**Shielded RJ45 keystone jack for Category 7 cable runs**

**Who needs it**
- Installers who end shielded four-pair cable in patch panels and wall outlets, often on site and at awkward heights.
- They want to fit and refit a jack by hand, with no termination tool to carry or lose.

**What it must do**
- Connect eight solid conductors, 22 to 26 AWG (0.40 to 0.64 mm), 1.0 to 1.5 mm across the insulation.
- Take and hold cable of 5.5 to 7.5 mm, and join its braid to the plug's shell and the panel.
- Terminate all eight wires by hand, with a finger force of at most 50 N. Reopen by hand.
- Meet Category 7 transmission, 600 MHz.

**Fits**
- Plug: RJ45 to IEC 60603-7.
- Panel: keystone opening 14.8 x 19.3 mm in 1.5 mm plate; visible face 14.5 x 16.1 mm.
- Jacks sit side by side at 18 mm pitch.

**Limits**
- Depth, face to rear: at most 40 mm.
- Mass: at most 25 g.
- Plug insertion: at most 30 N. A latched plug holds a 75 N pull.
- Release from the panel: by finger, at most 30 N.
- 750 matings; 1.5 A per line; 125 V.
- Indoors, -10 to 60 °C.
- Plastic that touches live metal: UL 94 V-0.

**Business**
- 500,000 a year.
- Factory cost at most €2.50, tooling apart.
- We are a mid-sized connector maker with a toolroom, machining, presses, moulding and assembly lines. Regular suppliers cover castings in several metals, extrusions, turned parts, wire forms, rubber, plating, circuit boards, potting and printing.

**Design reasoning**

**What eight wires ask of a thumb**

With no tool, the jack itself has to push each wire through its insulation onto a contact. I allow 15 N a wire, so 120 N for eight. A loose cap pressed on by thumb would need all of that, against a limit of 50 N. The jack needs a lever.

One hinged door could supply it, but it would push a wire guide off-centre and cock it. I use two doors, hinged above and below, that squeeze together. Each has two round noses that run on tracks on the back of a loose wire guide and drive it straight forward. The last 2 mm of travel takes 23° (0.40 rad), a lever of 5 mm. Each door carries 60 N x 5 mm = 300 N·mm, which is 27 N at a finger near the door's rear, 11 mm behind the hinge, before friction. Only 4.75 mm behind the hinge it would be 63 N, so each door has a single grip rib, at 11 mm, to show where to press. The tracks then follow an arc about the hinge, so the guide dwells while the catch works.

The 18 mm pitch also favours hinges above and below. The doors are 16.8 mm wide and swing away from the neighbours' sides. They open to 92° and 96°, so the wires are in plain reach.

**Stacking it inside 40 mm**

From the front come plug cavity, board, blades, wire guide and cable collar. The board stands across the body, so it costs 1.0 mm of depth and both rows of blades face the cable. A board laid lengthwise, with the blades still facing rearward, would cost its 14.1 mm instead and bring the jack to 46 mm. As drawn it is 33.2 mm.

A stamped lead frame from plug contacts to blades would be cheaper than a board. But the plug couples neighbouring pairs, and cancelling that needs tracks that cross and face each other over a controlled area. A four-layer board can do this, and can be retuned by new artwork instead of a new press tool. Its tracks aren't in the model yet, only its outline and holes.

**The shell**

The shell carries the shield, the hinges, the panel hook and the plug's catch. Folded sheet would leave open corners and need added pieces. Aluminium is lighter, but it needs slower cold-chamber casting, and the mass limit doesn't call for it. I choose zinc, hot-chamber die-cast and nickel plated. A solid block of this size would weigh about 75 g (11.3 cm³ x 6.6), so walls are thin: 0.8 mm at the body's sides, 0.9 mm in the doors.

**A catch in which no zinc bends**

The obvious catch is a springy arm on one door. An arm 1.5 mm thick, bent 0.45 mm at 6.5 mm from its root, strains 3 x 1.5 x 0.45 / (2 x 6.5²) = 2.4%, far past what zinc springs back from. So the arms stay stiff and the lower door moves. Its two undercut teeth sit in eyes in the upper door's arms. Pressing the lower door 2.1° past shut lifts the teeth 0.5 mm, clear of their 0.3 mm undercut, and the upper door can then rise. The seam leaves 2.5° for this.

A nylon leaf seats the teeth again. It is moulded into the housing round the blades, so there is no separate spring to buy or fit, which serves the cost aim. A clamped cable pushes the doors apart and draws the teeth in harder.

**Wire side**

Each blade is tinned phosphor bronze, 0.4 mm thick, with a 0.33 mm slot, narrower than the 0.40 mm of 26 AWG. All eight are the same piece. The wire guide holds each wire in a 0.95 mm slot on both sides of its blade. A post on the housing stops a guide that is put on the wrong way round 3.7 mm short of home.

**Plug side**

Eight phosphor bronze springs, 0.4 mm thick, stand at 1.02 mm pitch in a nylon carrier. Their fingers are 0.45 mm wide for the plug's grooves, and 0.65 mm round the bow, where they bend most. I estimate 1.0 to 1.6 N each. Their share of the insertion force is then about 8 x 1.6 x tan(25° + 17°) = 12 N, taking friction at 0.3.

A contact's path is under 9 mΩ, so it loses 1.5² x 0.009 = 20 mW. Air to the shell is about 0.9 mm at the bows, where the mouth's lip slopes away from them. Two thin side springs join the plug's shell to the body.

The plug's latch pulls on two shoulders in the body, each 1.1 x 1.2 mm: 75 / (2 x 1.1 x 1.2) = 28 MPa, against a yield of about 200 MPa for die-cast zinc.

**Holding the panel**

A fixed lug, 1.2 mm high, hooks one edge of the opening. Side shoulders reach 0.9 mm past the opening on each side and take the plug's pull. The other edge needs something that bends, so the latch is a separate acetal piece. At 60 °C a plastic kept bent will creep, so the mounted latch stays pressed by only 0.35 mm. Releasing it takes 1.05 mm at the lip, about 10 N.

**Making 500,000 a year**

- Castings: draft, and corner windows in the doors through which the noses' undersides are cored. Hinge sockets are cast open and staked shut later, so no pins are needed.
- Mouldings: walls near 1 mm. The carrier and blade housing are V-0 nylon; the wire guide is V-0 polycarbonate, filled with PTFE so that the noses slide easily.
- Contacts, blades and side springs: progressive stamping. Thick gold goes only where the plug wipes, for cost.
- The bare board is bought to drawing. The only catalogue part is a cable tie.

**Order of assembly**

1. Reflow the blades into the board, before any plastic is near.
2. Press the contacts into the carrier, add the board, and solder the tails point by point.
3. Press in the side springs and slide this insert into the body from behind.
4. Slide in the panel latch.
5. Snap on the blade housing, which traps latch and board.
6. Test continuity and insulation, and set on the wire guide.
7. Hang both doors, stake the sockets, and shut the doors.
8. Pack each jack with its cable tie.

**Check against the brief**

- Panel fit: the face is 14.5 x 16.1 mm, as asked. Lug and shoulders leave 1.6 mm for 1.5 mm plate; with only 0.1 mm to spare, that is to be tested on real panels.
- Plug fit: cavity 11.9 x 6.8 mm at the stop; to be tested with gauges.
- Pitch 18 mm: met, 16.8 mm wide.
- Depth 40 mm: met, 33.2 mm.
- Mass 25 g: estimated at 21 g; to be weighed.
- Finger force 50 N: about 38 N on the grip ribs by calculation; to be tested. Before friction it is 27 N. The noses also slide 5.3 mm across their tracks, and in plain polycarbonate a friction of 0.3 there would add 60 x 0.3 x 5.3 / 0.40 = 240 N·mm a door. That would make (300 + 240) / 11 = 49 N, and the hinge's own friction would take the last newton. So the wire guide is moulded in a PTFE-filled grade: at a friction of about 0.15 that makes (300 + 120) / 11 = 38 N. A finger less than 420 / 50 = 8.4 mm behind the hinge would still need more than 50 N. A 7.5 mm cable must also be squashed into a 6 mm high collar; to be tested.
- Reopening by hand: to be tested. One door is pressed in while the other is lifted, and a clamped cable resists the press.
- Conductors: the slot suits 26 AWG; 22 AWG is to be tested for lasting spread of the fork, once the fork's bending stress has been worked out. Insulation of 1.0 to 1.5 mm is pinched by 0.05 to 0.55 mm in the guide's slots; grip and fit are to be tested at both ends.
- Cable 5.5 to 7.5 mm: the thin end needs a tie. The ribs leave 5.7 mm of height, so without one a 5.5 mm cable is held only by what its folded braid adds. A releasable tie at most 2.5 mm wide, to pass the 2.6 mm between the upper door's arms and the flange, is therefore packed with every jack, at some added cost, and the collar's flanges keep it on. The seam's 2.5° (0.044 rad) lets it close the collar at the rear rib, 16 mm behind the hinge, by 16 x 0.044 = 0.7 mm, to 5.0 mm, which squeezes a 5.5 mm cable by 0.5 mm. Drawn that far, it holds the lower door past the 2.1° that frees the teeth. The tie alone then keeps the doors shut, and must be undone before they open. The nylon leaf, bent 0.3 mm whenever the doors are shut, is then bent about 0.8 mm and will creep; how far is still to be worked out. The tie's hold, the room for its head, and whether the leaf still seats the teeth afterwards are to be tested.
- Braid to plug and panel: joined by metal all the way; resistance to be tested.
- Insertion 30 N and pull 75 N: 12 N for the contacts and 28 MPa at the catch by calculation; to be tested.
- Panel release 30 N: about 10 N by calculation; to be tested. The latch's nose must drop at least 1.7 mm for the lip to clear, and meets the body at 1.85 mm.
- 750 matings: to be tested. The tallest plug, forced up to the roof, may set the contacts by about 0.03 mm.
- 1.5 A, 125 V and -10 to 60 °C: to be tested.
- V-0: not shown yet. V-0 grades are chosen, but a rating holds only down to a stated thickness, and the ribs of the carrier's comb are 0.47 mm thick. Each grade's data sheet, and the board's, must show V-0 at the piece's thinnest wall. The acetal latch touches no live metal.
- Category 7: missed. The jack suits Category 7 cable, but a plain eight-in-line RJ45 face is not Category 7 connecting hardware. Whatever lower category it reaches depends on measured tuning of the board. A question for the buyer: is Category 6A enough, if the board can be tuned to it, or must the face change to IEC 60603-7-7, which is made for 600 MHz and still takes RJ45 plugs, but needs more contacts and costs more?
- Cost €2.50: not costed; pieces, plating, assembly and tie must be added up before release. The moulded door spring, staked hinges, single blade type and sparing gold serve it.

One more weak spot is an open door. It stops against the body only 1.4 mm from its hinge, so 10 N on the collar becomes about 10 x 19 / 1.4 = 136 N at the two stubs. That keeps the hinge small, but its strength isn't shown yet: the 1.3 mm stubs and their sockets must be worked out for this load, and if they fail, the stop must move farther from the hinge.

The model below still has the plain eight-in-line face. The buyer's answer on it must be settled before any tools are ordered. The tie is packed loose and isn't drawn.

design.py (build123d, millimetres) builds the pieces and their assembly, and ends with product, the parts list, where each made piece names the folder of its shop programs. Its other words: bodies: what moves as one, the first standing still; joins: how the copies of a body hold; joints: a tree, each at 0 in the pose drawn; after: joints that move first; holds_by: the pair that keeps a setting, or hand, or load; flexible: thin and springy; stops: copies that meet at the end of a range; followers: pushed along until they touch; order: each copy with the way it comes from, and how far; show: about six seconds of the product at work; stands: false if it is held, hung or bolted down; mounted: what a wall, door or bench holds; set: formed after fitting; comes_out: pulls right out; part_of: the larger machine; limbs: a latch, tab or flap that bends as part of its piece; yearly: how many are made in a year; spec: the ratings, loads, sizes and flows of such a product; turn: leaves its place by turning; tools: tool points with their payload; tolerances: datums, sizes and fits that matter, by piece. Part 1 of 2:

FILE: design.py
"""Toolless shielded RJ45 keystone jack. The plug enters along +x; the panel latch is on +y; z = 0 is the middle of the width."""
from math import cos, hypot, radians, tan

from build123d import *


DRAFT, CORE_DRAFT = 0.6, 1.0
LEAN, SHUT_OFF = tan(radians(DRAFT)), tan(radians(3.2))  # slopes of walls, and of faces where steel shuts on steel
CAST_R, PLAY = 0.3, 0.1
SIDES = (1, -1)

# Body: a keystone face, with catches for an opening of 14.8 x 19.3 in a 1.5 panel
FACE_W, FACE_H, BODY_L = 14.5, 16.1, 15.3
DECK = FACE_H / 2
LUG_FRONT, LUG_CREST, LUG_BACK = 4.7, 6.7, 7.3
LUG_H, LUG_W = 1.2, 7.8
SHOULDER_X, SHOULDER_Z = 8.9, 8.3
SHOULDER_H, SHOULDER_R = 11.8, 1.4
SNAP_X, SNAP_END, SNAP_H = 11.3, 12.6, 4.8  # windows in the shoulders
FIELD_Y, FIELD_H, FIELD_W, FIELD_DEPTH = 5.4, 3.4, 11.8, 0.2  # sunk field in the face

# RJ45 socket to IEC 60603-7
JACK_W, JACK_H, JACK_TOP, JACK_DEPTH, JACK_DRAFT = 11.9, 6.8, 2.5, 8.45, 0.55
KEY_W, KEY_Y = 6.3, -5.9
TAB_W, TAB_Y, CATCH_X = 4.06, -7.1, 2.4
MOUTH_L, MOUTH_LAND = 1.6, 0.4  # metal guides the plug on all four sides this far; the lip slopes away from the contacts' bows
PITCH, WAYS = 1.02, 8

# Bay for the insert, measured at its rear mouth
BAY_W, BAY_H, BAY_FRONT = 12.9, 14.4, 0.9
TAIL_ROOM_X, TAIL_ROOM_W, CARRIER_ROOM_W = 10.2, 11.4, 11.1  # the board's seats stay 1.4 from its pads
WAY_LOW, WAY_HIGH = 2.3, 3.7  # grooves for the carrier's rails
STOP_Y = -2.8  # below this the cavity ends in the plug's stops

# Hinges
PIVOT_X, PIVOT_Y, EAR_Z = 13.9, 8.7, 5.7
KNUCKLE_R, KNUCKLE_FOOT, KNUCKLE_FLAT = 1.4, 12.0, 12.3
STUB_D, SOCKET_D, SOCKET_Z, STAKED_MOUTH, BEAD_R = 1.3, 1.4, 6.5, 1.0, 0.6
LOWER_OPEN, UPPER_OPEN = 92, 96  # the webs' outer corners land on the body, 1.4 from the pivots
SQUEEZE, OVERSWING = 2.5, 3.2  # degrees past shut: the doors meet each other; one alone meets the shoulders' tongues

# Both doors
DOOR_W, DOOR_Y, DOOR_EDGE, SEAM = 16.8, 10.1, 0.15, 0.2
DOOR_WALL, DOOR_INSIDE = 0.9, 14.7
DOOR_FRONT, DOOR_NOSE, WEB_X, SEAM_END = 12.1, 1.6, 15.4, 25.8
TONGUE_X, NOTCH_Y, NOTCH_TOP = 13.4, 2.3, 3.5  # notches round the shoulders' tongues
WINDOW_X, WINDOW_IN, WINDOW_OUT, WINDOW_R = 24.3, 4.9, 7.6, 0.4
GRIP_ARM, GRIP_L, GRIP_W, GRIP_H = 11.0, 8.0, 0.6, 0.2  # one rib, this far behind the hinge, shows the finger where to press
CAM_X, CAM_Y, CAM_R, CAM_Z = 26.1, 1.5, 0.8, 5.4  # round noses that drive the wire manager
WEB_Y = DOOR_Y - DOOR_WALL
FRONT_X = DOOR_FRONT + SHUT_OFF * (DOOR_Y - DOOR_NOSE - NOTCH_TOP)
NOTCH_X = TONGUE_X + tan(radians(OVERSWING)) * (PIVOT_Y - NOTCH_Y)
SEAM_Y = tan(radians(SQUEEZE)) * (SEAM_END - PIVOT_X) / 2  # half of the seam at its rear end

# Cable collar: two shallow troughs for a cable of 5.5 to 7.5; their flanges keep the installer's tie on, which can draw them 0.75 closer
COLLAR_Y, COLLAR_GAP, COLLAR_W, COLLAR_END = -1.7, 1.6, 8.8, 33.2
BORE_R, BORE_H, COLLAR_WALL = 4.0, 6.0, 0.8
FLANGE_T, FLANGE_H, FLANGE_R = 0.9, 9.8, 5.8
RIB_X, RIB_H, RIB_FOOT, RIB_CREST = (28.0, 30.0), 0.3, 0.7, 0.3  # ribs in the lower trough, lower than a jacket is thick, bite into the folded braid

# Lower door
LOWER_BACK, HEEL, LOWER_WINDOW_END = 28.0, 2.4, 27.1
LAP_X, LAP_Z, LAP_H = 15.8, 6.75, 0.9

# Upper door
UPPER_BACK, UPPER_KINK = 28.7, 4.9
ARM_X, ARM_BACK, ARM_Z, ARM_R, ARM_NOSE_R = 28.2, 29.7, 5.5, 1.1, 0.7
ARM_ROOT, ARM_GUSSET, ARM_TIP = 0.7, -2.1, -8.3
EYE_Y, EYE_Z, EYE_L, EYE_W = -5.8, 6.85, 2.0, 1.3
EYE_LOW, EYE_TOP = EYE_Y - EYE_L / 2, EYE_Y + EYE_L / 2
HOOD_BACK, HOOD_HEEL, HOOD_EDGE, RECESS_TOP, RECESS_R = 31.0, 2.0, 0.3, 5.7, 6.5
HOOD_LOW = COLLAR_Y + FLANGE_H / 2 + PLAY  # the hood's horns end above the flange
LATCH_NOTCH_X, UPPER_WINDOW_END = 16.8, 28.0

# Door catch. No zinc bends: the lower door is the pawl. The arms, riding over its teeth, swing it 2.1 degrees past shut against a leaf
# of the IDC housing, which then seats the raked teeth in the eyes; the clamped cable, pushing the doors apart, draws them in harder.
TOOTH_CREST, TOOTH_L, TOOTH_W, TOOTH_LAND, HOOK_RISE = 28.65, 1.5, 1.0, 0.6, 0.3
SPRING_W, SPRING_TIP, SPRING_PRELOAD = 11.0, 24.9, 0.3  # drawn free; damp or dry, it presses with 4 to 7 N, and 10 to 16 as the teeth pass
SPRING_ROOT_T, SPRING_TIP_T, SPRING_BEAD, SPRING_DRAFT = 0.9, 0.55, 0.25, 3.2

# Panel latch; its nose starts under the opening's edge, and lands on the body before the lug can lift out
LATCH_W, LATCH_T, LATCH_PLAY = 9.0, 0.9, 0.05
LATCH_TIP, LATCH_ROOT_X, LATCH_ROOT_Y = 4.0, 15.9, 10.6
NOSE_Y, NOSE_T, NOSE_KNEE = 9.9, 0.4, 6.4
PANEL_Y, LIP_X, LIP_Y = 11.6, LUG_BACK - PLAY, 12.3  # the opening's edge, at 11.25, presses it down
FOOT_X, FOOT_T, WING_W = 13.3, 0.8, 10.6

# Spring contacts, drawn free; a plug lifts them 0.6 to 1.0 from there, at 1.0 to 1.6 N, 15 to 19 degrees and 550 MPa at most
CONTACT_T, CONTACT_W, SHANK_W, CONTACT_R, CONTACT_SLOPE = 0.4, 0.45, 0.65, 1.2, 25
BOW_X, BACK_Y, NARROW_X, CONTACT_TIP, TAIL = 3.5, 5.95, 4.0, 9.1, 0.7
ODD_ROW, EVEN_ROW, JOG_X, JOG_END = 3.3, 2.1, 4.3, 9.5
STOP_W, STOP_L, CONTACT_PRELOAD = 1.0, 0.4, 0.2  # a shoulder that seats on the carrier's wall; the comb holds the tips up
CONTACT_Z = [(n - (WAYS - 1) / 2) * PITCH for n in range(WAYS)]  # pins 1 to 8
CONTACT_PLACES = [(EVEN_ROW if n % 2 else ODD_ROW, z) for n, z in enumerate(CONTACT_Z)]
BOW_APEX = BOW_X - (CONTACT_R + CONTACT_T / 2) / tan(radians(CONTACT_SLOPE / 2))
TIP_Y = BACK_Y - (CONTACT_TIP - BOW_APEX) * tan(radians(CONTACT_SLOPE))

# Contact carrier
CARRIER_W, CARRIER_WALL, CHANNEL_W, ROOF_T, ROOF_END = 12.5, 1.0, 8.4, 0.7, 7.5
COMB_X, COMB_LOW, COMB_TOP, COMB_SLOT = 8.55, -0.5, 1.7, 0.55
ANCHOR_X, ANCHOR_END, ANCHOR_TOP, STITCH = 10.4, 11.5, 4.1, 0.06  # a wall that grips the shanks; STITCH is the interference
CHEEK_LOW, CHEEK_END = -2.6, 10.9
CARRIER_FRONT = MOUTH_L + 1.5 * PLAY  # the roof's front edge stands 0.85 clear of the body, and takes the gate
ROOF_Y = BACK_Y + CONTACT_T / 2 + PLAY
TIP_REST = TIP_Y - CONTACT_T / 2 * cos(radians(CONTACT_SLOPE)) + CONTACT_PRELOAD

# Shield springs; a plug's shell presses each back 0.25, at about 0.9 N
LEAF_T, LEAF_W, LEAF_R = 0.1, 2.4, 0.4
LEAF_Y, LEAF_BACK = -0.7, 6.38
LEAF_TIP, LEAF_CREST_X, LEAF_RISE, LEAF_HOOK = 1.4, 4.0, 0.65, 1.0
POCKET_X, POCKET_L = 9.7, 0.4  # their hooks are pressed edgewise into pockets in the carrier's cheeks

# Board
BOARD_X, BOARD_T, BOARD_W, BOARD_H = 11.8, 1.0, 12.6, 14.1
BOARD_R, BOARD_NECK, BOARD_NOTCH, HOLE_D = 0.5, 9.6, 5.0, 0.7
BOARD_BACK = BOARD_X + BOARD_T

# Insulation displacement contacts to IEC 60352-4, for 22 to 26 AWG
IDC_T, IDC_W, IDC_PIN, IDC_TIP = 0.4, 2.0, 0.45, 22.4
IDC_SLOT, IDC_SLOT_L, IDC_MOUTH, IDC_VEE = 0.33, 3.8, 1.3, 0.8
IDC_FOOT, IDC_OFFSET = 1.0, 0.7  # the feet of a pair lean together, away from the earthed body
IDC_Y, IDC_PITCH = 5.1, 2.9
IDC_Z = [(n - 1.5) * IDC_PITCH for n in range(4)]
IDC_HANDS = list(zip(IDC_Z, 2 * SIDES))
PIN_Z = [z + hand * IDC_OFFSET for z, hand in IDC_HANDS]
IDC_PLACES = [(s * IDC_Y, z) for s in SIDES for z in IDC_Z]

# IDC housing and wire manager
WALL, SKIRT_T = 1.1, 0.8
PLATE_X, PLATE_H = 19.2, 17.4
TOWER_TOP, TOWER_T, TOWER_SLOT, WIRE_FLOOR = 23.5, 2.6, 1.4, 19.7
HOOK_W, HOOK_TIP, BARB_H = 4.2, 11.2, 0.6
HOOK_BEVEL_L, HOOK_BEVEL_H = 2.5, 0.35  # inside each hook's nose: bent in by the body, it still clears the board and the carrier
POST_W, POST_Z = 1.3, 5.3  # the key: turned round, the manager stands on this post, 3.7 short of home
MANAGER_BACK, MANAGER_W = 24.8, 13.0
CABLE_D, RING_T, RING_H, THROAT_X = 7.6, 1.1, 1.4, 22.5  # a socket for the jacket, in line with the collar
TRACK_Y, TRACK_H, TRACK_R = 3.8, 0.85, 13.0  # crowned tracks: 2 of stroke in 23 degrees, then a dwell while the catch works
WIRE_SEAT, WIRE_GRIP, WIRE_MOUTH = 21.4, 0.95, 1.6  # parallel slots pinch insulation of 1 to 1.5
RAM_W, RAM_H = 1.1, 0.7
OVERTRAVEL = MANAGER_BACK - WALL - TOWER_TOP  # left when the doors are shut


def outline(points, plane=Plane.XY, side=1):
    """A closed sketch; side = -1 mirrors it about its u axis."""
    points = [(u, side * v) for u, v in points]
    area = sum(a[0] * b[1] - b[0] * a[1] for a, b in zip(points, points[1:] + points[:1]))
    with BuildSketch(plane) as sketch:
        Polygon(*(points if area > 0 else points[::-1]), align=None)
    return sketch.sketch


def panel(u0, u1, v0, v1, plane=Plane.XY, radius=0):
    """A rectangle between two pairs of coordinates."""
    with BuildSketch(plane) as sketch:
        with Locations(((u0 + u1) / 2, (v0 + v1) / 2)):
            Rectangle(abs(u1 - u0), abs(v1 - v0))
        if radius:
            fillet(sketch.vertices(), radius)
    return sketch.sketch


def across(x, way=1):
    """The plane at x, facing +x or -x, with u along y."""
    return Plane((x, 0, 0), x_dir=(0, 1, 0), z_dir=(way, 0, 0))


def level(y, way=1):
    """The plane at y, facing +y or -y, with u along x."""
    return Plane((0, y, 0), x_dir=(1, 0, 0), z_dir=(0, way, 0))


def drafted(sketch, width):
    """A profile on z = 0, drawn out to both sides with draft."""
    with BuildPart() as part:
        extrude(sketch, width / 2, taper=DRAFT)
        mirror(about=Plane.XY)
    return part.part


def strip(points, radius, thickness, width):
    """A bent strip round its middle line."""
    with BuildPart() as part:
        with BuildSketch():
            with BuildLine():
                FilletPolyline(*points, radius=radius + thickness / 2)
            trace(line_width=thickness)
        extrude(amount=width / 2, both=True)
    return part.part


def plug_core():
    """The room that the plug fills; it has the standard's width at the stop, and draft from there to the mouth."""
    grow = tan(radians(JACK_DRAFT)) * JACK_DEPTH
    w, floor = JACK_W / 2 + grow, JACK_TOP - JACK_H - grow
    with BuildPart() as core:
        extrude(panel(floor, JACK_TOP, -w, w, across(0)), JACK_DEPTH, taper=JACK_DRAFT)
        extrude(panel(KEY_Y, 0, -KEY_W / 2, KEY_W / 2, across(0)), CATCH_X)
        extrude(panel(TAB_Y, 0, -TAB_W / 2, TAB_W / 2, across(0)), CATCH_X)
        extrude(panel(FIELD_Y - FIELD_H / 2, FIELD_Y + FIELD_H / 2, -FIELD_W / 2, FIELD_W / 2, across(0)), FIELD_DEPTH)
    return core.part


def bay_core():
    """The rooms that open to the rear."""
    y, z, groove = BAY_H / 2, BAY_W / 2, LEAF_W / 2 + CAST_R
    grow = LEAN * (BODY_L - CATCH_X)
    rooms = [(-y, y, z, BOARD_X),  # board and IDC housing
             (-y, y, TAIL_ROOM_W / 2, TAIL_ROOM_X),  # solder tails
             (STOP_Y, WAY_HIGH, z, JACK_DEPTH),  # comb
             (WAY_LOW, y, CARRIER_ROOM_W / 2, BAY_FRONT),  # carrier
             (WAY_LOW, WAY_HIGH, z, MOUTH_L),  # its rails
             (LEAF_Y - groove, LEAF_Y + groove, z, BAY_FRONT),  # shield springs
             (-y - grow / 2, 0, KEY_W / 2 + grow, CATCH_X)]  # the plug's latch
    land = JACK_TOP + MOUTH_LAND
    lip = [(0, WAY_LOW), (MOUTH_L, WAY_LOW), (MOUTH_L, land), (0, land + MOUTH_L)]
    with BuildPart() as core:
        for low, high, half, front in rooms:
            extrude(panel(low, high, -half, half, across(BODY_L, -1), CAST_R), BODY_L - front, taper=DRAFT)
        extrude(outline(lip), z, both=True, mode=Mode.SUBTRACT)
    return core.part


def ear_cores():
    """The rooms between the ears: below for the door's web, above for the latch's foot and its wings."""
    seat, wing, rear = LATCH_W / 2 + PLAY, WING_W / 2 + PLAY, across(BODY_L, -1)
    with BuildPart() as cores:
        extrude(panel(-LIP_Y, -DECK, -EAR_Z, EAR_Z, rear), BODY_L - BOARD_X)
        extrude(panel(DECK, LIP_Y, -seat, seat, rear), BODY_L - BOARD_X)
        extrude(panel(DECK, DECK + FOOT_T + LATCH_PLAY, -wing, wing, rear), BODY_L - FOOT_X)
    return cores.part


def knuckle(side):
    with BuildSketch() as sketch:
        add(outline([(KNUCKLE_FOOT, DECK - 0.3), (BODY_L, DECK - 0.3), (BODY_L, PIVOT_Y), (PIVOT_X, PIVOT_Y),
                     (PIVOT_X, PIVOT_Y + KNUCKLE_R), (KNUCKLE_FLAT, PIVOT_Y + KNUCKLE_R)], side=side))
        with Locations((PIVOT_X, side * PIVOT_Y)):
            Circle(KNUCKLE_R)
        add(panel(0, BODY_L, -DECK + 0.3, DECK - 0.3), mode=Mode.SUBTRACT)
    return sketch.sketch


def make_body(staked=True):
    half = FACE_W / 2
    with BuildPart() as body:
        with BuildSketch(Plane.YZ) as face:
            edge = DECK - LEAN * half
            Polygon((DECK, 0), (edge, half), (-edge, half), (-DECK, 0), (-edge, -half), (edge, -half), align=None)
            fillet([v for v in face.vertices() if abs(v.Y) > 1], CAST_R)
        extrude(amount=BODY_L)
        chamfer(body.faces().sort_by(Axis.X)[0].edges(), DOOR_EDGE)
        # fixed lug
        lug = [(LUG_FRONT, DECK - 0.2), (LUG_CREST, DECK + LUG_H), (LUG_BACK, DECK + LUG_H), (LUG_BACK, DECK - 0.2)]
        with BuildPart() as wedge:
            add(drafted(outline(lug, side=-1), LUG_W))
            fillet([e for f in wedge.faces().filter_by(Axis.Z) for e in f.edges() if e.center().Y < -DECK], CAST_R)
        # hinge knuckles, parted into ears
        for side in SIDES:
            add(drafted(knuckle(side), FACE_W))
        add(ear_cores(), mode=Mode.SUBTRACT)
        # side shoulders, each with a tongue between the doors
        with BuildSketch(Plane.XY.offset(half), mode=Mode.PRIVATE) as pad:
            rim = [(SHOULDER_X, SHOULDER_H / 2), (DOOR_FRONT - 0.05, SHOULDER_H / 2), (DOOR_FRONT - 0.05, NOTCH_TOP - 0.1), (TONGUE_X, NOTCH_Y - 0.2)]
            add(outline(rim + [(x, -y) for x, y in rim[::-1]]))
            fillet(pad.vertices().group_by(Axis.X)[0], SHOULDER_R)
        with BuildPart(mode=Mode.PRIVATE) as shoulder:
            extrude(pad.sketch, SHOULDER_Z - half)
            chamfer(shoulder.faces().sort_by(Axis.Z)[-1].edges(), DOOR_EDGE)
        add(shoulder.part)
        mirror(shoulder.part, Plane.XY)
        extrude(panel(SNAP_X, SNAP_END, -SNAP_H / 2, SNAP_H / 2), DOOR_W, both=True, mode=Mode.SUBTRACT)
        # pivot sockets: cast open to the front, their lips staked down over the doors' stubs
        with BuildSketch(Plane.XY.offset(SOCKET_Z)):
            for side in SIDES:
                lip = DECK + STAKED_MOUTH if staked else PIVOT_Y + SOCKET_D / 2
                floor = PIVOT_Y - SOCKET_D / 2
                with Locations((PIVOT_X, side * PIVOT_Y)):
                    Circle(SOCKET_D / 2)
                add(outline([(BOARD_X, floor), (PIVOT_X, floor), (PIVOT_X, lip), (BOARD_X, lip)], side=side))
                if staked:
                    add(outline([(BOARD_X, DECK), (KNUCKLE_FOOT + 0.4, lip), (PIVOT_X - 0.4, DOOR_Y), (BOARD_X, DOOR_Y)], side=side))
        pocket = extrude(amount=half - SOCKET_Z, mode=Mode.SUBTRACT)
        mirror(pocket, Plane.XY, mode=Mode.SUBTRACT)
        add(plug_core(), mode=Mode.SUBTRACT)
        add(bay_core(), mode=Mode.SUBTRACT)
    return body.part


def door_room(side, back, heel=0):
    """The inside of a door, widest at the seam."""
    depth = WEB_Y - ARM_TIP
    grow = depth * tan(radians(CORE_DRAFT))
    half = DOOR_INSIDE / 2 + grow
    with BuildPart() as room:
        extrude(panel(0, back + grow, -half, half, level(side * ARM_TIP, side)), depth, taper=CORE_DRAFT)
        if heel:
            chamfer(room.faces().sort_by(Axis.Y)[0].edges().sort_by(Axis.X)[-1], heel)
        fillet([e for e in room.edges().filter_by(Axis.X) if side * e.center().Y > 0], CAST_R)
    return room.part


def windows(side, back):
    """The two corner windows, through which the cams' undersides are cored."""
    depth = DOOR_Y - CAM_Y
    steep, slight = SHUT_OFF * depth, LEAN * depth
    with BuildPart() as cores:
        for s in SIDES:
            loft([panel(WINDOW_X, back, s * WINDOW_IN, s * WINDOW_OUT, level(side * DOOR_Y), WINDOW_R),
                  panel(WINDOW_X + steep, back - slight, s * (WINDOW_IN + steep), s * (WINDOW_OUT - slight), level(side * CAM_Y), PLAY)], ruled=True)
        extrude(panel(CAM_X, COLLAR_END, 0, side * (CAM_Y + CAM_R)), DOOR_W, both=True, mode=Mode.SUBTRACT)
    return cores.part

def door_shell(side, rear, room, window_end):
    """What both doors share: a U section with pivot stubs, a grip rib, and two cams that press the wire manager home."""
    front = [(DOOR_FRONT + DOOR_NOSE, DOOR_Y), (DOOR_FRONT, DOOR_Y - DOOR_NOSE), (FRONT_X, NOTCH_TOP), (NOTCH_X, NOTCH_Y),
             (NOTCH_X + 0.15, SEAM / 2), (SEAM_END, SEAM_Y)]
    strut = [(CAM_X, CAM_Y - CAM_R), (window_end + 0.3, CAM_Y), (window_end + 0.3, CAM_Y + CAM_R), (CAM_X, CAM_Y + CAM_R)]
    half, narrow, inside = DOOR_W / 2, DOOR_W / 2 - LEAN * DOOR_Y, DOOR_INSIDE / 2
    with BuildPart() as door:
        with BuildSketch() as profile:
            add(outline(front + rear, side=side))
            fillet(profile.vertices().sort_by(Axis.X).filter_by(lambda v: abs(v.Y) > PIVOT_Y - 1)[:2], DOOR_NOSE)
        extrude(amount=half + 1, both=True)
        section = [(-side, half + LEAN), (side * (DOOR_Y + 1), narrow - LEAN)]
        extrude(outline(section + [(y, -z) for y, z in section[::-1]], Plane.YZ), COLLAR_END, mode=Mode.INTERSECT)
        rims = [e for f in door.faces() if abs(f.normal_at().Z) > 0.9 for e in f.edges()]
        chamfer([e for e in rims if abs(e.center().Y) > SEAM_Y + 0.01], DOOR_EDGE)
        add(room, mode=Mode.SUBTRACT)
        add(windows(side, window_end), mode=Mode.SUBTRACT)
        for s in SIDES:
            inner = EAR_Z - PLAY if side < 0 else 0  # room for the body's ears
            extrude(panel(0, WEB_X, s * inner, s * (inside + 0.01), level(side * PIVOT_Y, side)), DOOR_Y - PIVOT_Y, mode=Mode.SUBTRACT)
        with BuildSketch(mode=Mode.PRIVATE) as cam:
            add(outline(strut, side=side))
            with Locations((CAM_X, side * CAM_Y)):
                Circle(CAM_R)
            add(profile.sketch, mode=Mode.INTERSECT)
        for s in SIDES:
            with Locations((PIVOT_X, side * PIVOT_Y, s * (SOCKET_Z + inside + 2 * PLAY) / 2)):
                Cylinder(STUB_D / 2, inside - SOCKET_Z)
            extrude(Pos(0, 0, s * (WINDOW_OUT + CAM_Z) / 2) * cam.sketch, (WINDOW_OUT - CAM_Z) / 2, both=True)
        with BuildSketch(level(side * DOOR_Y, side)):
            with Locations((PIVOT_X + GRIP_ARM, 0)):
                SlotOverall(GRIP_L, GRIP_W, rotation=90)
        extrude(amount=GRIP_H, taper=30)
    return door.part


def trough(side, x, radius, height):
    """One collar half's section, out to an arc that stands height / 2 from the cable's axis."""
    with BuildSketch(across(x)) as sketch:
        with Locations((COLLAR_Y + side * (height / 2 - radius), 0)):
            Circle(radius)
        add(panel(COLLAR_Y + side * COLLAR_GAP / 2, COLLAR_Y + side * FLANGE_H, -COLLAR_W / 2, COLLAR_W / 2), mode=Mode.INTERSECT)
    return sketch.sketch

def collar(side, start):
    with BuildPart() as half:
        extrude(trough(side, COLLAR_END - FLANGE_T, FLANGE_R, FLANGE_H), FLANGE_T)
        fillet(half.edges().filter_by(GeomType.CIRCLE), CAST_R)
        extrude(trough(side, start, BORE_R + COLLAR_WALL, BORE_H + 2 * COLLAR_WALL), COLLAR_END - start)
    return half.part


def cable_way(side):
    with BuildPart() as way:
        extrude(trough(side, SEAM_END, BORE_R, BORE_H), COLLAR_END - SEAM_END)
    return way.part


def lower_room():
    return door_room(-1, LOWER_BACK - 1.2, HEEL - 0.7)


def upper_room():
    return door_room(1, UPPER_BACK - 1.0)


def make_lower_door():
    top, web, floor = COLLAR_GAP / 2 - COLLAR_Y, EAR_Z - PLAY, COLLAR_Y - BORE_H / 2
    rear = [(LOWER_BACK, top), (LOWER_BACK - 0.06, DOOR_Y - HEEL), (LOWER_BACK - HEEL, DOOR_Y)]
    with BuildPart() as door:
        add(door_shell(-1, rear, lower_room(), LOWER_WINDOW_END))
        extrude(panel(SEAM_END, LOWER_BACK, -CAM_Z, CAM_Z, level(-top)), top, mode=Mode.SUBTRACT)
        for s in SIDES:  # laps that close the seam from inside
            wall = DOOR_INSIDE / 2 + 0.25
            lap = [(-WEB_Y, LAP_Z - 0.1), (LAP_H, LAP_Z), (LAP_H, wall - 0.2), (-SEAM_Y, wall - 0.2), (-SEAM_Y, wall), (-WEB_Y, wall)]
            wedge = [(LAP_X, -WEB_Y), (WINDOW_X - 0.1, -WEB_Y), (WINDOW_X - 0.3, LAP_H), (LAP_X + 0.2, LAP_H)]
            with BuildPart():
                extrude(outline(lap, Plane.YZ, s), WINDOW_X)
                extrude(outline(wedge), DOOR_W, both=True, mode=Mode.INTERSECT)
        # the web ends in a bead on the hinge's axis, which closes the gap; its square outer corner is the opening stop
        extrude(panel(0, PIVOT_X - BEAD_R, -DOOR_Y, -DECK), web, both=True, mode=Mode.SUBTRACT)
        extrude(panel(PIVOT_X - BEAD_R, PIVOT_X + BEAD_R, -DOOR_Y, -PIVOT_Y), web, both=True)
        with Locations((PIVOT_X, -PIVOT_Y)):
            Cylinder(BEAD_R, 2 * web)
        # raked teeth, on ribs that the upper door's arms lie against
        foot, throat = LOWER_BACK - 0.1, EYE_LOW + HOOK_RISE
        tooth = [(foot, throat), (ARM_X, throat), (TOOTH_CREST, EYE_LOW), (TOOTH_CREST, EYE_LOW + TOOTH_LAND),
                 (ARM_X, EYE_LOW + TOOTH_L), (ARM_X, -top - 0.2), (foot, -top)]
        for s in SIDES:
            extrude(outline(tooth, Plane.XY.offset(s * EYE_Z)), TOOTH_W / 2, both=True)
        add(collar(-1, LOWER_BACK - 0.5))
        fillet(door.edges().filter_by(GeomType.ELLIPSE).sort_by_distance((LOWER_BACK, floor - COLLAR_WALL, 0))[0], 2 * CAST_R)
        add(cable_way(-1), mode=Mode.SUBTRACT)
        with BuildPart():  # cable ribs
            with BuildSketch():
                with Locations(*[(x, floor + RIB_H / 2) for x in RIB_X]):
                    add(outline([(-RIB_FOOT / 2, -RIB_H / 2), (RIB_FOOT / 2, -RIB_H / 2), (RIB_CREST / 2, RIB_H / 2), (-RIB_CREST / 2, RIB_H / 2)]))
            extrude(amount=BORE_R, both=True)
            add(cable_way(-1), mode=Mode.INTERSECT)
    return door.part


def recess():
    """The arch in the hood, over the cable tie."""
    with BuildPart() as arch:
        with BuildSketch(across(UPPER_BACK)):
            with Locations((RECESS_TOP - RECESS_R, 0)):
                Circle(RECESS_R)
            add(panel(HOOD_LOW, RECESS_TOP, -ARM_Z, ARM_Z), mode=Mode.INTERSECT)
        extrude(amount=COLLAR_END - UPPER_BACK)
    return arch.part


def eye_cores(back):
    eye = [(ARM_X, EYE_LOW + HOOK_RISE), (TOOTH_CREST, EYE_LOW), (back, EYE_LOW), (back, EYE_TOP), (ARM_X, EYE_TOP)]
    with BuildPart() as cores:
        for s in SIDES:
            extrude(outline(eye, Plane.XY.offset(s * EYE_Z)), EYE_W / 2, both=True)
    return cores.part


def make_upper_door():
    edge, out = COLLAR_Y + COLLAR_GAP / 2, DOOR_W / 2 - SEAM
    rear = [(ARM_BACK, SEAM_Y), (ARM_BACK, ARM_ROOT), (UPPER_BACK, UPPER_KINK), (UPPER_BACK - 0.06, DOOR_Y - 0.5), (UPPER_BACK - 0.6, DOOR_Y)]
    arm = [(SEAM_END + PLAY, ARM_ROOT), (SEAM_END + PLAY, SEAM_Y), (ARM_X, ARM_GUSSET), (ARM_X + 0.06, ARM_TIP), (ARM_BACK, ARM_TIP), (ARM_BACK, ARM_ROOT)]
    with BuildPart() as door:
        # two round-ended arms with eyes
        with BuildSketch() as profile:
            add(outline(arm))
            fillet(profile.vertices().group_by(Axis.Y)[0], ARM_NOSE_R)
        extrude(amount=DOOR_W, both=True)
        with BuildSketch(across(SEAM_END)) as arms:
            lean = LEAN * ARM_TIP
            half = [(ARM_ROOT, out), (ARM_TIP, out + lean), (ARM_TIP, ARM_Z - lean), (edge, ARM_Z)]
            add(outline(half + [(y, -z) for y, z in half[::-1]]))
            fillet(arms.vertices().group_by(Axis.X)[0], ARM_R)
        extrude(amount=ARM_BACK - SEAM_END, mode=Mode.INTERSECT)
        add(eye_cores(ARM_BACK), mode=Mode.SUBTRACT)
        add(upper_room(), mode=Mode.SUBTRACT)
        add(door_shell(1, rear, upper_room(), UPPER_WINDOW_END))
        notch = LATCH_W / 2 + 0.2  # room for the panel latch
        extrude(panel(0, LATCH_NOTCH_X, -notch, notch, level(WEB_Y)), DOOR_WALL, mode=Mode.SUBTRACT)
        for s in SIDES:  # the corner windows run out to the rear
            corner = panel(SEAM_END, COLLAR_END, s * (ARM_Z - 0.2), s * WINDOW_OUT, level(DOOR_Y, -1))
            extrude(corner, DOOR_Y - UPPER_KINK, taper=DRAFT, mode=Mode.SUBTRACT)
        # the hood, on a plinth that joins the arms
        extrude(panel(ARM_X, ARM_BACK, -ARM_Z, ARM_Z, level(edge)), HOOD_LOW - edge)
        with BuildPart() as hood:
            extrude(panel(UPPER_WINDOW_END, HOOD_BACK, -ARM_Z, ARM_Z, level(HOOD_LOW)), DOOR_Y - HOOD_LOW, taper=DRAFT)
            chamfer(hood.faces().sort_by(Axis.Y)[-1].edges().sort_by(Axis.X)[-1], HOOD_HEEL)
            chamfer([e for f in hood.faces().sort_by(Axis.X)[-2:] for e in f.edges() - f.edges().filter_by(Axis.Z)], HOOD_EDGE)
        add(recess(), mode=Mode.SUBTRACT)
        add(collar(1, UPPER_BACK))
        add(cable_way(1), mode=Mode.SUBTRACT)
    return door.part


def make_panel_latch():
    foot_top, bend, heel = DECK + FOOT_T, LATCH_ROOT_X - LATCH_T, PLATE_X - WALL - 2 * PLAY
    seat_end = SHOULDER_X + 0.2
    points = [(FOOT_X, DECK), (heel, DECK), (heel, foot_top), (LATCH_ROOT_X, foot_top), (LATCH_ROOT_X, LATCH_ROOT_Y), (seat_end, PANEL_Y), (LIP_X, PANEL_Y),
              (LIP_X, LIP_Y), (LIP_X - 0.3, LIP_Y), (LATCH_TIP, NOSE_Y + NOSE_T), (LATCH_TIP, NOSE_Y), (LATCH_TIP + LATCH_T, NOSE_Y),
              (NOSE_KNEE, PANEL_Y - LATCH_T), (seat_end, PANEL_Y - LATCH_T),
              (bend, LATCH_ROOT_Y - LATCH_T + 0.1), (bend, foot_top), (FOOT_X, foot_top)]
    with BuildPart() as latch:
        with BuildSketch(mode=Mode.PRIVATE) as profile:
            add(outline(points))
            fillet(profile.vertices().sort_by_distance((LATCH_ROOT_X, LATCH_ROOT_Y, 0))[0], 1.3)
            fillet([v for v in profile.vertices() if abs(v.X - bend) < 0.01], 0.35)
        add(drafted(profile.sketch, LATCH_W))
        for s in SIDES:  # wings that slide in the body's grooves
            wing = panel(FOOT_X, BODY_L, DECK, foot_top, Plane.XY.offset(s * (LATCH_W + WING_W) / 4 - s * 0.1))
            extrude(wing, (WING_W - LATCH_W) / 4 + 0.1, both=True)
    return latch.part


def contact_line(row):
    """The middle line from the solder tail in its row of the board, round the bow, to the free tip."""
    return [(BOARD_BACK + TAIL, row), (JOG_END, row), (JOG_X, BACK_Y), (BOW_APEX, BACK_Y), (CONTACT_TIP, TIP_Y)]


def contact(row):
    """Narrow in the board and in the plug's groove; wide through the carrier's wall and round the bow, where it bends most."""
    line = contact_line(row)
    neck = (NARROW_X, TIP_Y + (CONTACT_TIP - NARROW_X) * tan(radians(CONTACT_SLOPE)))
    with BuildPart() as spring:
        add(strip(line, CONTACT_R, CONTACT_T, CONTACT_W))
        add(strip([(ANCHOR_END, row), *line[1:-1], neck], CONTACT_R, CONTACT_T, SHANK_W))
        with Locations((ANCHOR_X - STOP_L / 2, row)):
            Box(STOP_L, CONTACT_T, STOP_W)
    return spring.part


def make_odd_contact():
    return contact(ODD_ROW)


def make_even_contact():
    return contact(EVEN_ROW)


def leaf_line():
    """The middle line from the hook to the tip; v runs from the body's wall toward the plug."""
    hook, v = POCKET_X + POCKET_L - LEAF_T, LEAF_T / 2
    return [(hook, LEAF_HOOK), (hook, v), (COMB_X, v), (LEAF_CREST_X, v + LEAF_RISE), (LEAF_TIP, v + 0.08)]


def make_shield_spring():
    return strip(leaf_line(), LEAF_R, LEAF_T, LEAF_W)


def channel():
    """The room under the carrier's roof, in section."""
    foot = CHANNEL_W / 2 + SHUT_OFF * (ROOF_Y - JACK_TOP)
    return [(JACK_TOP, -foot), (ROOF_Y, -CHANNEL_W / 2), (ROOF_Y, CHANNEL_W / 2), (JACK_TOP, foot)]


def shank_holes(end):
    with BuildPart() as holes:
        with BuildSketch(across(ANCHOR_X)):
            with Locations(*CONTACT_PLACES):
                Rectangle(CONTACT_T, SHANK_W - STITCH)
        extrude(amount=end - ANCHOR_X)
    return holes.part


def hook_pocket(side, end):
    grip = (LEAF_W - STITCH) / 2
    with BuildPart() as pocket:
        extrude(panel(POCKET_X, POCKET_X + POCKET_L, LEAF_Y - grip, LEAF_Y + grip, Plane.XY.offset(side * (LEAF_BACK - LEAF_HOOK - PLAY))), side * end)
    return pocket.part


def make_carrier():
    half, side = CARRIER_W / 2, CHANNEL_W / 2 + CARRIER_WALL
    front, back, leaf = CARRIER_FRONT, BOARD_X - PLAY / 2, LEAF_BACK - LEAF_T - PLAY / 2
    inner = side - 0.5
    rail = [(front, JACK_TOP), (back, JACK_TOP), *[(x, WAY_HIGH - LEAN * (BODY_L - x) - 0.03) for x in (back, front)]]
    cheek = [(COMB_X, inner), (CHEEK_END, inner), (CHEEK_END, leaf), (COMB_X, leaf)]
    with BuildPart() as carrier:
        extrude(panel(front, ROOF_END, -side - PLAY / 2, side + PLAY / 2, level(JACK_TOP)), ROOF_Y + ROOF_T - JACK_TOP, taper=DRAFT)
        extrude(outline(channel(), Plane.YZ), BOARD_X, mode=Mode.SUBTRACT)
        for s in SIDES:  # rails that follow their grooves' draft, and cheeks that carry the shield springs
            extrude(outline(rail, Plane.XY.offset(s * inner)), s * (half - inner))
            extrude(outline(cheek, level(JACK_TOP, -1), s), JACK_TOP - CHEEK_LOW, taper=DRAFT)
        # the wall that anchors the contacts; behind the cheeks it leaves room for the IDC housing's hooks
        extrude(panel(ANCHOR_X, ANCHOR_END, -inner - PLAY / 2, inner + PLAY / 2, level(COMB_LOW)), JACK_TOP - COMB_LOW)
        extrude(panel(ANCHOR_X, ANCHOR_END, -side, side, level(JACK_TOP)), ANCHOR_TOP - JACK_TOP)
        add(shank_holes(ANCHOR_END), mode=Mode.SUBTRACT)
        # the comb, on whose floor the tips rest
        extrude(panel(COMB_X, ANCHOR_X, -side, side, level(COMB_LOW)), COMB_TOP - COMB_LOW)
        with BuildSketch(across(COMB_X)):
            with Locations(*[((TIP_REST + COMB_TOP) / 2, z) for z in CONTACT_Z]):
                Rectangle(COMB_TOP - TIP_REST, COMB_SLOT)
        extrude(amount=ANCHOR_X - COMB_X, mode=Mode.SUBTRACT)
        for s in SIDES:
            add(hook_pocket(s, half), mode=Mode.SUBTRACT)
    return carrier.part


def board_outline():
    with BuildSketch() as sketch:
        Rectangle(BOARD_W, BOARD_H)
        with Locations(*[(s * BOARD_W / 2, 0) for s in SIDES]):
            Rectangle(BOARD_W - BOARD_NECK, BOARD_NOTCH, mode=Mode.SUBTRACT)
        fillet(sketch.vertices(), BOARD_R)
    return sketch.sketch


def make_board():
    with BuildPart() as board:
        with BuildSketch():
            add(board_outline())
            with Locations(*[(z, y) for y, z in CONTACT_PLACES], *[(z, s * IDC_Y) for s in SIDES for z in PIN_Z]):
                Circle(HOLE_D / 2, mode=Mode.SUBTRACT)
        extrude(amount=BOARD_T)
    return board.part


def idc_edge(s):
    """One edge of the blade, as (x, y, corner radius), from the pin's end to the slot's root; x = 0 seats on the board."""
    tip, pin, foot = IDC_TIP - BOARD_BACK, IDC_OFFSET + s * IDC_PIN / 2, IDC_OFFSET + s * IDC_FOOT / 2
    return [(-BOARD_T - TAIL, pin, 0), (0, pin, 0.05), (0, foot, 0.15), (IDC_FOOT / 2, foot, 0.4), (IDC_W, s * IDC_W / 2, 0.4), (tip, s * IDC_W / 2, 0.2),
            (tip, s * IDC_MOUTH / 2, 0), (tip - IDC_VEE, s * IDC_SLOT / 2, 0), (tip - IDC_SLOT_L, s * IDC_SLOT / 2, 0.15)]


def make_idc():
    corners = idc_edge(1) + idc_edge(-1)[::-1]
    with BuildPart() as blade:
        with BuildSketch() as sketch:
            add(outline([c[:2] for c in corners]))
            for x, y, r in corners:
                if r:
                    fillet(sketch.vertices().sort_by_distance((x, y, 0))[0], r)
        extrude(amount=IDC_T)
    return blade.part


def blade_pockets():
    """Funnels lead the blades in. The pockets are narrowest at the wire slots' floor, where the two halves of the mould meet."""
    under, across_y, across_z = PLATE_X - WALL, IDC_T / 2 + PLAY, IDC_W / 2 + PLAY
    with BuildPart() as pockets:
        for y, z in IDC_PLACES:
            loft([panel(y - across_y - dy, y + across_y + dy, z - across_z - dz, z + across_z + dz, across(x))
                  for x, dy, dz in ((under, 0.45, 0.2), (under + 0.7, 0, 0), (WIRE_FLOOR, 0, 0))], ruled=True)
        with BuildSketch(across(TOWER_TOP, -1)):
            with Locations(*IDC_PLACES):
                Rectangle(IDC_T + 2.5 * PLAY, IDC_W + 2.5 * PLAY)
        extrude(amount=TOWER_TOP - WIRE_FLOOR, taper=DRAFT)
    return pockets.part


def hook_plan():
    """A snap hook seen from the side: it widens toward its root."""
    under = PLATE_X - WALL
    root = HOOK_W / 2 + SHUT_OFF * (under - HOOK_TIP)
    return outline([(HOOK_TIP, -HOOK_W / 2), (under, -root), (under, root), (HOOK_TIP, HOOK_W / 2)])


def spring_line():
    """The door spring's outer face, from its root to the bead that the lower door's web presses on."""
    crest = -WEB_Y - SPRING_PRELOAD
    return [(PLATE_X, -PLATE_H / 2), (SPRING_TIP - 0.9, crest + SPRING_BEAD + PLAY), (SPRING_TIP - 0.4, crest), (SPRING_TIP, crest)]

def make_idc_housing():
    half, high, under = BOARD_W / 2, BAY_H / 2 - 0.02, PLATE_X - WALL
    beside, end, catch, knee = high - WALL, HOOK_W / 2 + 1.3, SNAP_END - PLAY, half - 0.95
    corner = [(high, half - 0.2), (high - 0.2, half), (end, half), (end, half - SKIRT_T), (beside, half - SKIRT_T)]
    skirt = corner + [(y, -z) for y, z in corner[::-1]]
    hook = [(under, half), (catch, half + 0.07), (catch, half + BARB_H), (catch - 0.3, half + BARB_H),
            (HOOK_TIP, half - 0.1), (HOOK_TIP, knee + HOOK_BEVEL_H), (HOOK_TIP + HOOK_BEVEL_L, knee), (under, half - WALL)]
    spring = spring_line() + [(SPRING_TIP, spring_line()[-1][1] + SPRING_BEAD + SPRING_TIP_T), (PLATE_X, SPRING_ROOT_T - PLATE_H / 2)]
    with BuildPart() as housing:
        extrude(panel(-PLATE_H / 2, PLATE_H / 2, -half, half, across(under), 0.5), WALL)
        # door spring, narrowing to its tip
        with BuildPart():
            extrude(outline(spring), SPRING_W / 2, both=True)
            extrude(panel(-DOOR_W, 0, -SPRING_W / 2, SPRING_W / 2, across(PLATE_X)), SPRING_TIP - PLATE_X, taper=SPRING_DRAFT, mode=Mode.INTERSECT)
        # key post
        extrude(panel(-POST_W / 2, POST_W / 2, POST_Z, half, across(PLATE_X)), TOWER_TOP - PLATE_X, taper=DRAFT)
        for s in SIDES:
            # skirt that holds the board on its seats
            extrude(outline([(s * y, z) for y, z in skirt], across(under, -1)), under - BOARD_BACK, taper=DRAFT)
            # snap hook
            with BuildPart():
                extrude(outline(hook, Plane.XZ, s), HOOK_W, both=True)
                extrude(hook_plan(), BOARD_W, both=True, mode=Mode.INTERSECT)
            # a row of towers
            extrude(panel(s * IDC_Y - TOWER_T / 2, s * IDC_Y + TOWER_T / 2, -half, half, across(PLATE_X)), TOWER_TOP - PLATE_X, taper=DRAFT)
        for z in IDC_Z:  # wire slots with flared mouths
            flank = [(WIRE_FLOOR, TOWER_SLOT / 2 - 0.04), (TOWER_TOP - 0.5, TOWER_SLOT / 2), (TOWER_TOP, TOWER_SLOT / 2 + 0.25)]
            slot = [(x, z + w) for x, w in flank] + [(x, z - w) for x, w in flank[::-1]]
            extrude(outline(slot, Plane.XZ), IDC_Y + TOWER_T / 2, both=True, mode=Mode.SUBTRACT)
        add(blade_pockets(), mode=Mode.SUBTRACT)
    return housing.part


def track(side, high):
    """What a cam's nose runs on: a crown, then an arc about the door's pivot, which holds the manager home."""
    with BuildSketch() as sketch:
        add(panel(MANAGER_BACK - WALL, LOWER_BACK, 0, side * high))
        with Locations((MANAGER_BACK + TRACK_H - TRACK_R, side * TRACK_Y)):
            Circle(TRACK_R, mode=Mode.INTERSECT)
        with Locations((PIVOT_X, side * PIVOT_Y)):
            Circle(hypot(CAM_X - PIVOT_X, PIVOT_Y - CAM_Y) - CAM_R, mode=Mode.INTERSECT)
    return sketch.sketch

def cable_socket():
    """The jacket's seat; a ramp leads the pairs over the lower row's inner wall."""
    wall, floor, top = TOWER_T / 2 + PLAY - IDC_Y, COLLAR_Y - BORE_H / 2, MANAGER_BACK + RING_H
    ramp = [(THROAT_X, wall), (TOWER_TOP + 0.6, wall), (MANAGER_BACK, floor), (MANAGER_BACK, -CABLE_D), (top, -CABLE_D), (top, CABLE_D), (THROAT_X, CABLE_D)]
    with BuildPart() as socket:
        with BuildSketch(across(THROAT_X)):
            with Locations((COLLAR_Y, 0)):
                Circle(CABLE_D / 2)
        extrude(amount=top - THROAT_X, taper=-DRAFT)
        extrude(outline(ramp), CABLE_D, both=True, mode=Mode.INTERSECT)
    return socket.part


def make_wire_manager():
    half, under, gap = MANAGER_W / 2, MANAGER_BACK - WALL, TOWER_T / 2 + PLAY
    high, inner, rim = IDC_Y + gap + WALL, IDC_Y - gap - WALL, PLATE_X + OVERTRAVEL + PLAY
    with BuildPart() as manager:
        extrude(panel(-high, high, -half, half, across(under)), WALL)
        with BuildSketch(across(MANAGER_BACK)):
            with Locations((COLLAR_Y, 0)):
                Circle(CABLE_D / 2 + RING_T)
        extrude(amount=RING_H, taper=DRAFT)
        for s in SIDES:  # a wall on each side of each row of towers, and the cams' tracks
            for y in (inner, high - WALL):
                extrude(panel(s * y, s * (y + WALL), -half, half, across(under, -1)), under - rim, taper=DRAFT)
            for z in (-half, half - WALL):
                extrude(Pos(0, 0, z) * track(s, high), WALL, dir=(0, 0, 1))
        for z in (-half, -WALL / 2, half - WALL):  # a divider between the pairs, and a rib under each pair of tracks
            extrude(panel(-inner - 0.5, inner + 0.5, z, z + WALL, across(under, -1)), under - rim - 0.3, taper=DRAFT)
        slot = POST_W / 2 + 2 * PLAY  # one rib is slotted for the key post
        extrude(panel(-slot, slot, POST_Z - 1, half + 1, across(rim)), under - rim, taper=DRAFT, mode=Mode.SUBTRACT)
        with BuildSketch(across(under, -1)):  # rams that follow the wires into the towers
            with Locations(*[(y + s * (gap - RAM_H / 2 + 0.1), z) for y, z in IDC_PLACES for s in SIDES]):
                Rectangle(RAM_H + 0.2, RAM_W)
        extrude(amount=under - WIRE_SEAT)
        with BuildSketch(Plane.XZ):  # wire slots with flared mouths
            for z in IDC_Z:
                with Locations((WIRE_SEAT - WIRE_GRIP / 2, z)):
                    Circle(WIRE_GRIP / 2)
                flank = [(WIRE_SEAT - WIRE_GRIP / 2, WIRE_GRIP / 2), (rim + 0.4, WIRE_GRIP / 2), (rim, WIRE_MOUTH / 2)]
                add(outline([(x, z + w) for x, w in flank] + [(x, z - w) for x, w in flank[::-1]]))
        extrude(amount=high, both=True, mode=Mode.SUBTRACT)
        add(cable_socket(), mode=Mode.SUBTRACT)
    return manager.part


MID = DOOR_W / 2

if __name__ == "__main__":
    lying = Pos(0, 0, MID)
    odd, even, idc, leaf = make_odd_contact(), make_even_contact(), make_idc(), make_shield_spring()
    assembly = Compound(children=[
        lying * make_body(),  # Body-1
        lying * make_lower_door(),  # Lower door-1
        lying * make_upper_door(),  # Upper door-1
        lying * make_panel_latch(),  # Panel latch-1
        lying * make_carrier(),  # Contact carrier-1
        *[lying * Pos(0, 0, z) * odd for z in CONTACT_Z[0::2]],  # Odd contact
        *[lying * Pos(0, 0, z) * even for z in CONTACT_Z[1::2]],  # Even contact
        *[lying * Pos(0, LEAF_Y, s * LEAF_BACK) * Rot(-s * 90, 0, 0) * leaf for s in SIDES],  # Shield spring
        lying * Pos(BOARD_BACK, 0, 0) * Rot(0, -90, 0) * make_board(),  # Board-1
        *[lying * Pos(BOARD_BACK, s * IDC_Y + hand * IDC_T / 2, z) * Rot(hand * 90, 0, 0) * idc for s in SIDES for z, hand in IDC_HANDS],  # IDC
        lying * make_idc_housing(),  # IDC housing-1
        lying * make_wire_manager(),  # Wire manager-1
    ])

CONTACTS = [f"{kind} contact-{n}" for kind in ("Odd", "Even") for n in range(1, 5)]
IDCS = [f"IDC-{n}" for n in range(1, WAYS + 1)]
LEAVES = ["Shield spring-1", "Shield spring-2"]
UPPER_PIVOT = {"at": [PIVOT_X, PIVOT_Y, MID], "axis": [0, 0, 1]}
LOWER_PIVOT = {"at": [PIVOT_X, -PIVOT_Y, MID], "axis": [0, 0, -1]}
PRESS, BEND, UNHOOKED = 10.2, 11, 10

product = {
    "name": "Toolless shielded RJ45 keystone jack",
    "yearly": 500000,
    "pieces": {
        "Body": {"folder": "body", "material": "zinc", "finish": "nickel", "set": True},
        "Lower door": {"folder": "lower_door", "material": "zinc", "finish": "nickel"},
        "Upper door": {"folder": "upper_door", "material": "zinc", "finish": "nickel"},
        "Panel latch": {"folder": "panel_latch", "material": "acetal (POM)", "finish": "white plastic"},
        "Contact carrier": {"folder": "carrier", "material": "PA6 V0", "finish": "black plastic"},
        "Odd contact": {"folder": "odd_contact", "material": "phosphor bronze", "finish": "gold", "flexible": True},
        "Even contact": {"folder": "even_contact", "material": "phosphor bronze", "finish": "gold", "flexible": True},
        "Shield spring": {"folder": "shield_spring", "material": "phosphor bronze", "finish": "nickel", "flexible": True},
        "Board": {"folder": "board", "material": "FR4", "finish": "green plastic"},
        "IDC": {"folder": "idc", "material": "phosphor bronze", "finish": "tin"},
        "IDC housing": {"folder": "idc_housing", "material": "PA6 V0", "finish": "white plastic"},
        "Wire manager": {"folder": "wire_manager", "material": "PC V0", "finish": "white plastic"},  # a grade filled with PTFE, for the cams
    },
    "bodies": {"jack": ["Body-1"], "upper": ["Upper door-1"], "lower": ["Lower door-1"], "manager": ["Wire manager-1"]},
    "joins": [*[[pin, "Board-1", "solder"] for pin in CONTACTS + IDCS], *[[pin, "Contact carrier-1", "press"] for pin in CONTACTS + LEAVES],
              ["IDC housing-1", "Body-1", "snap"]],
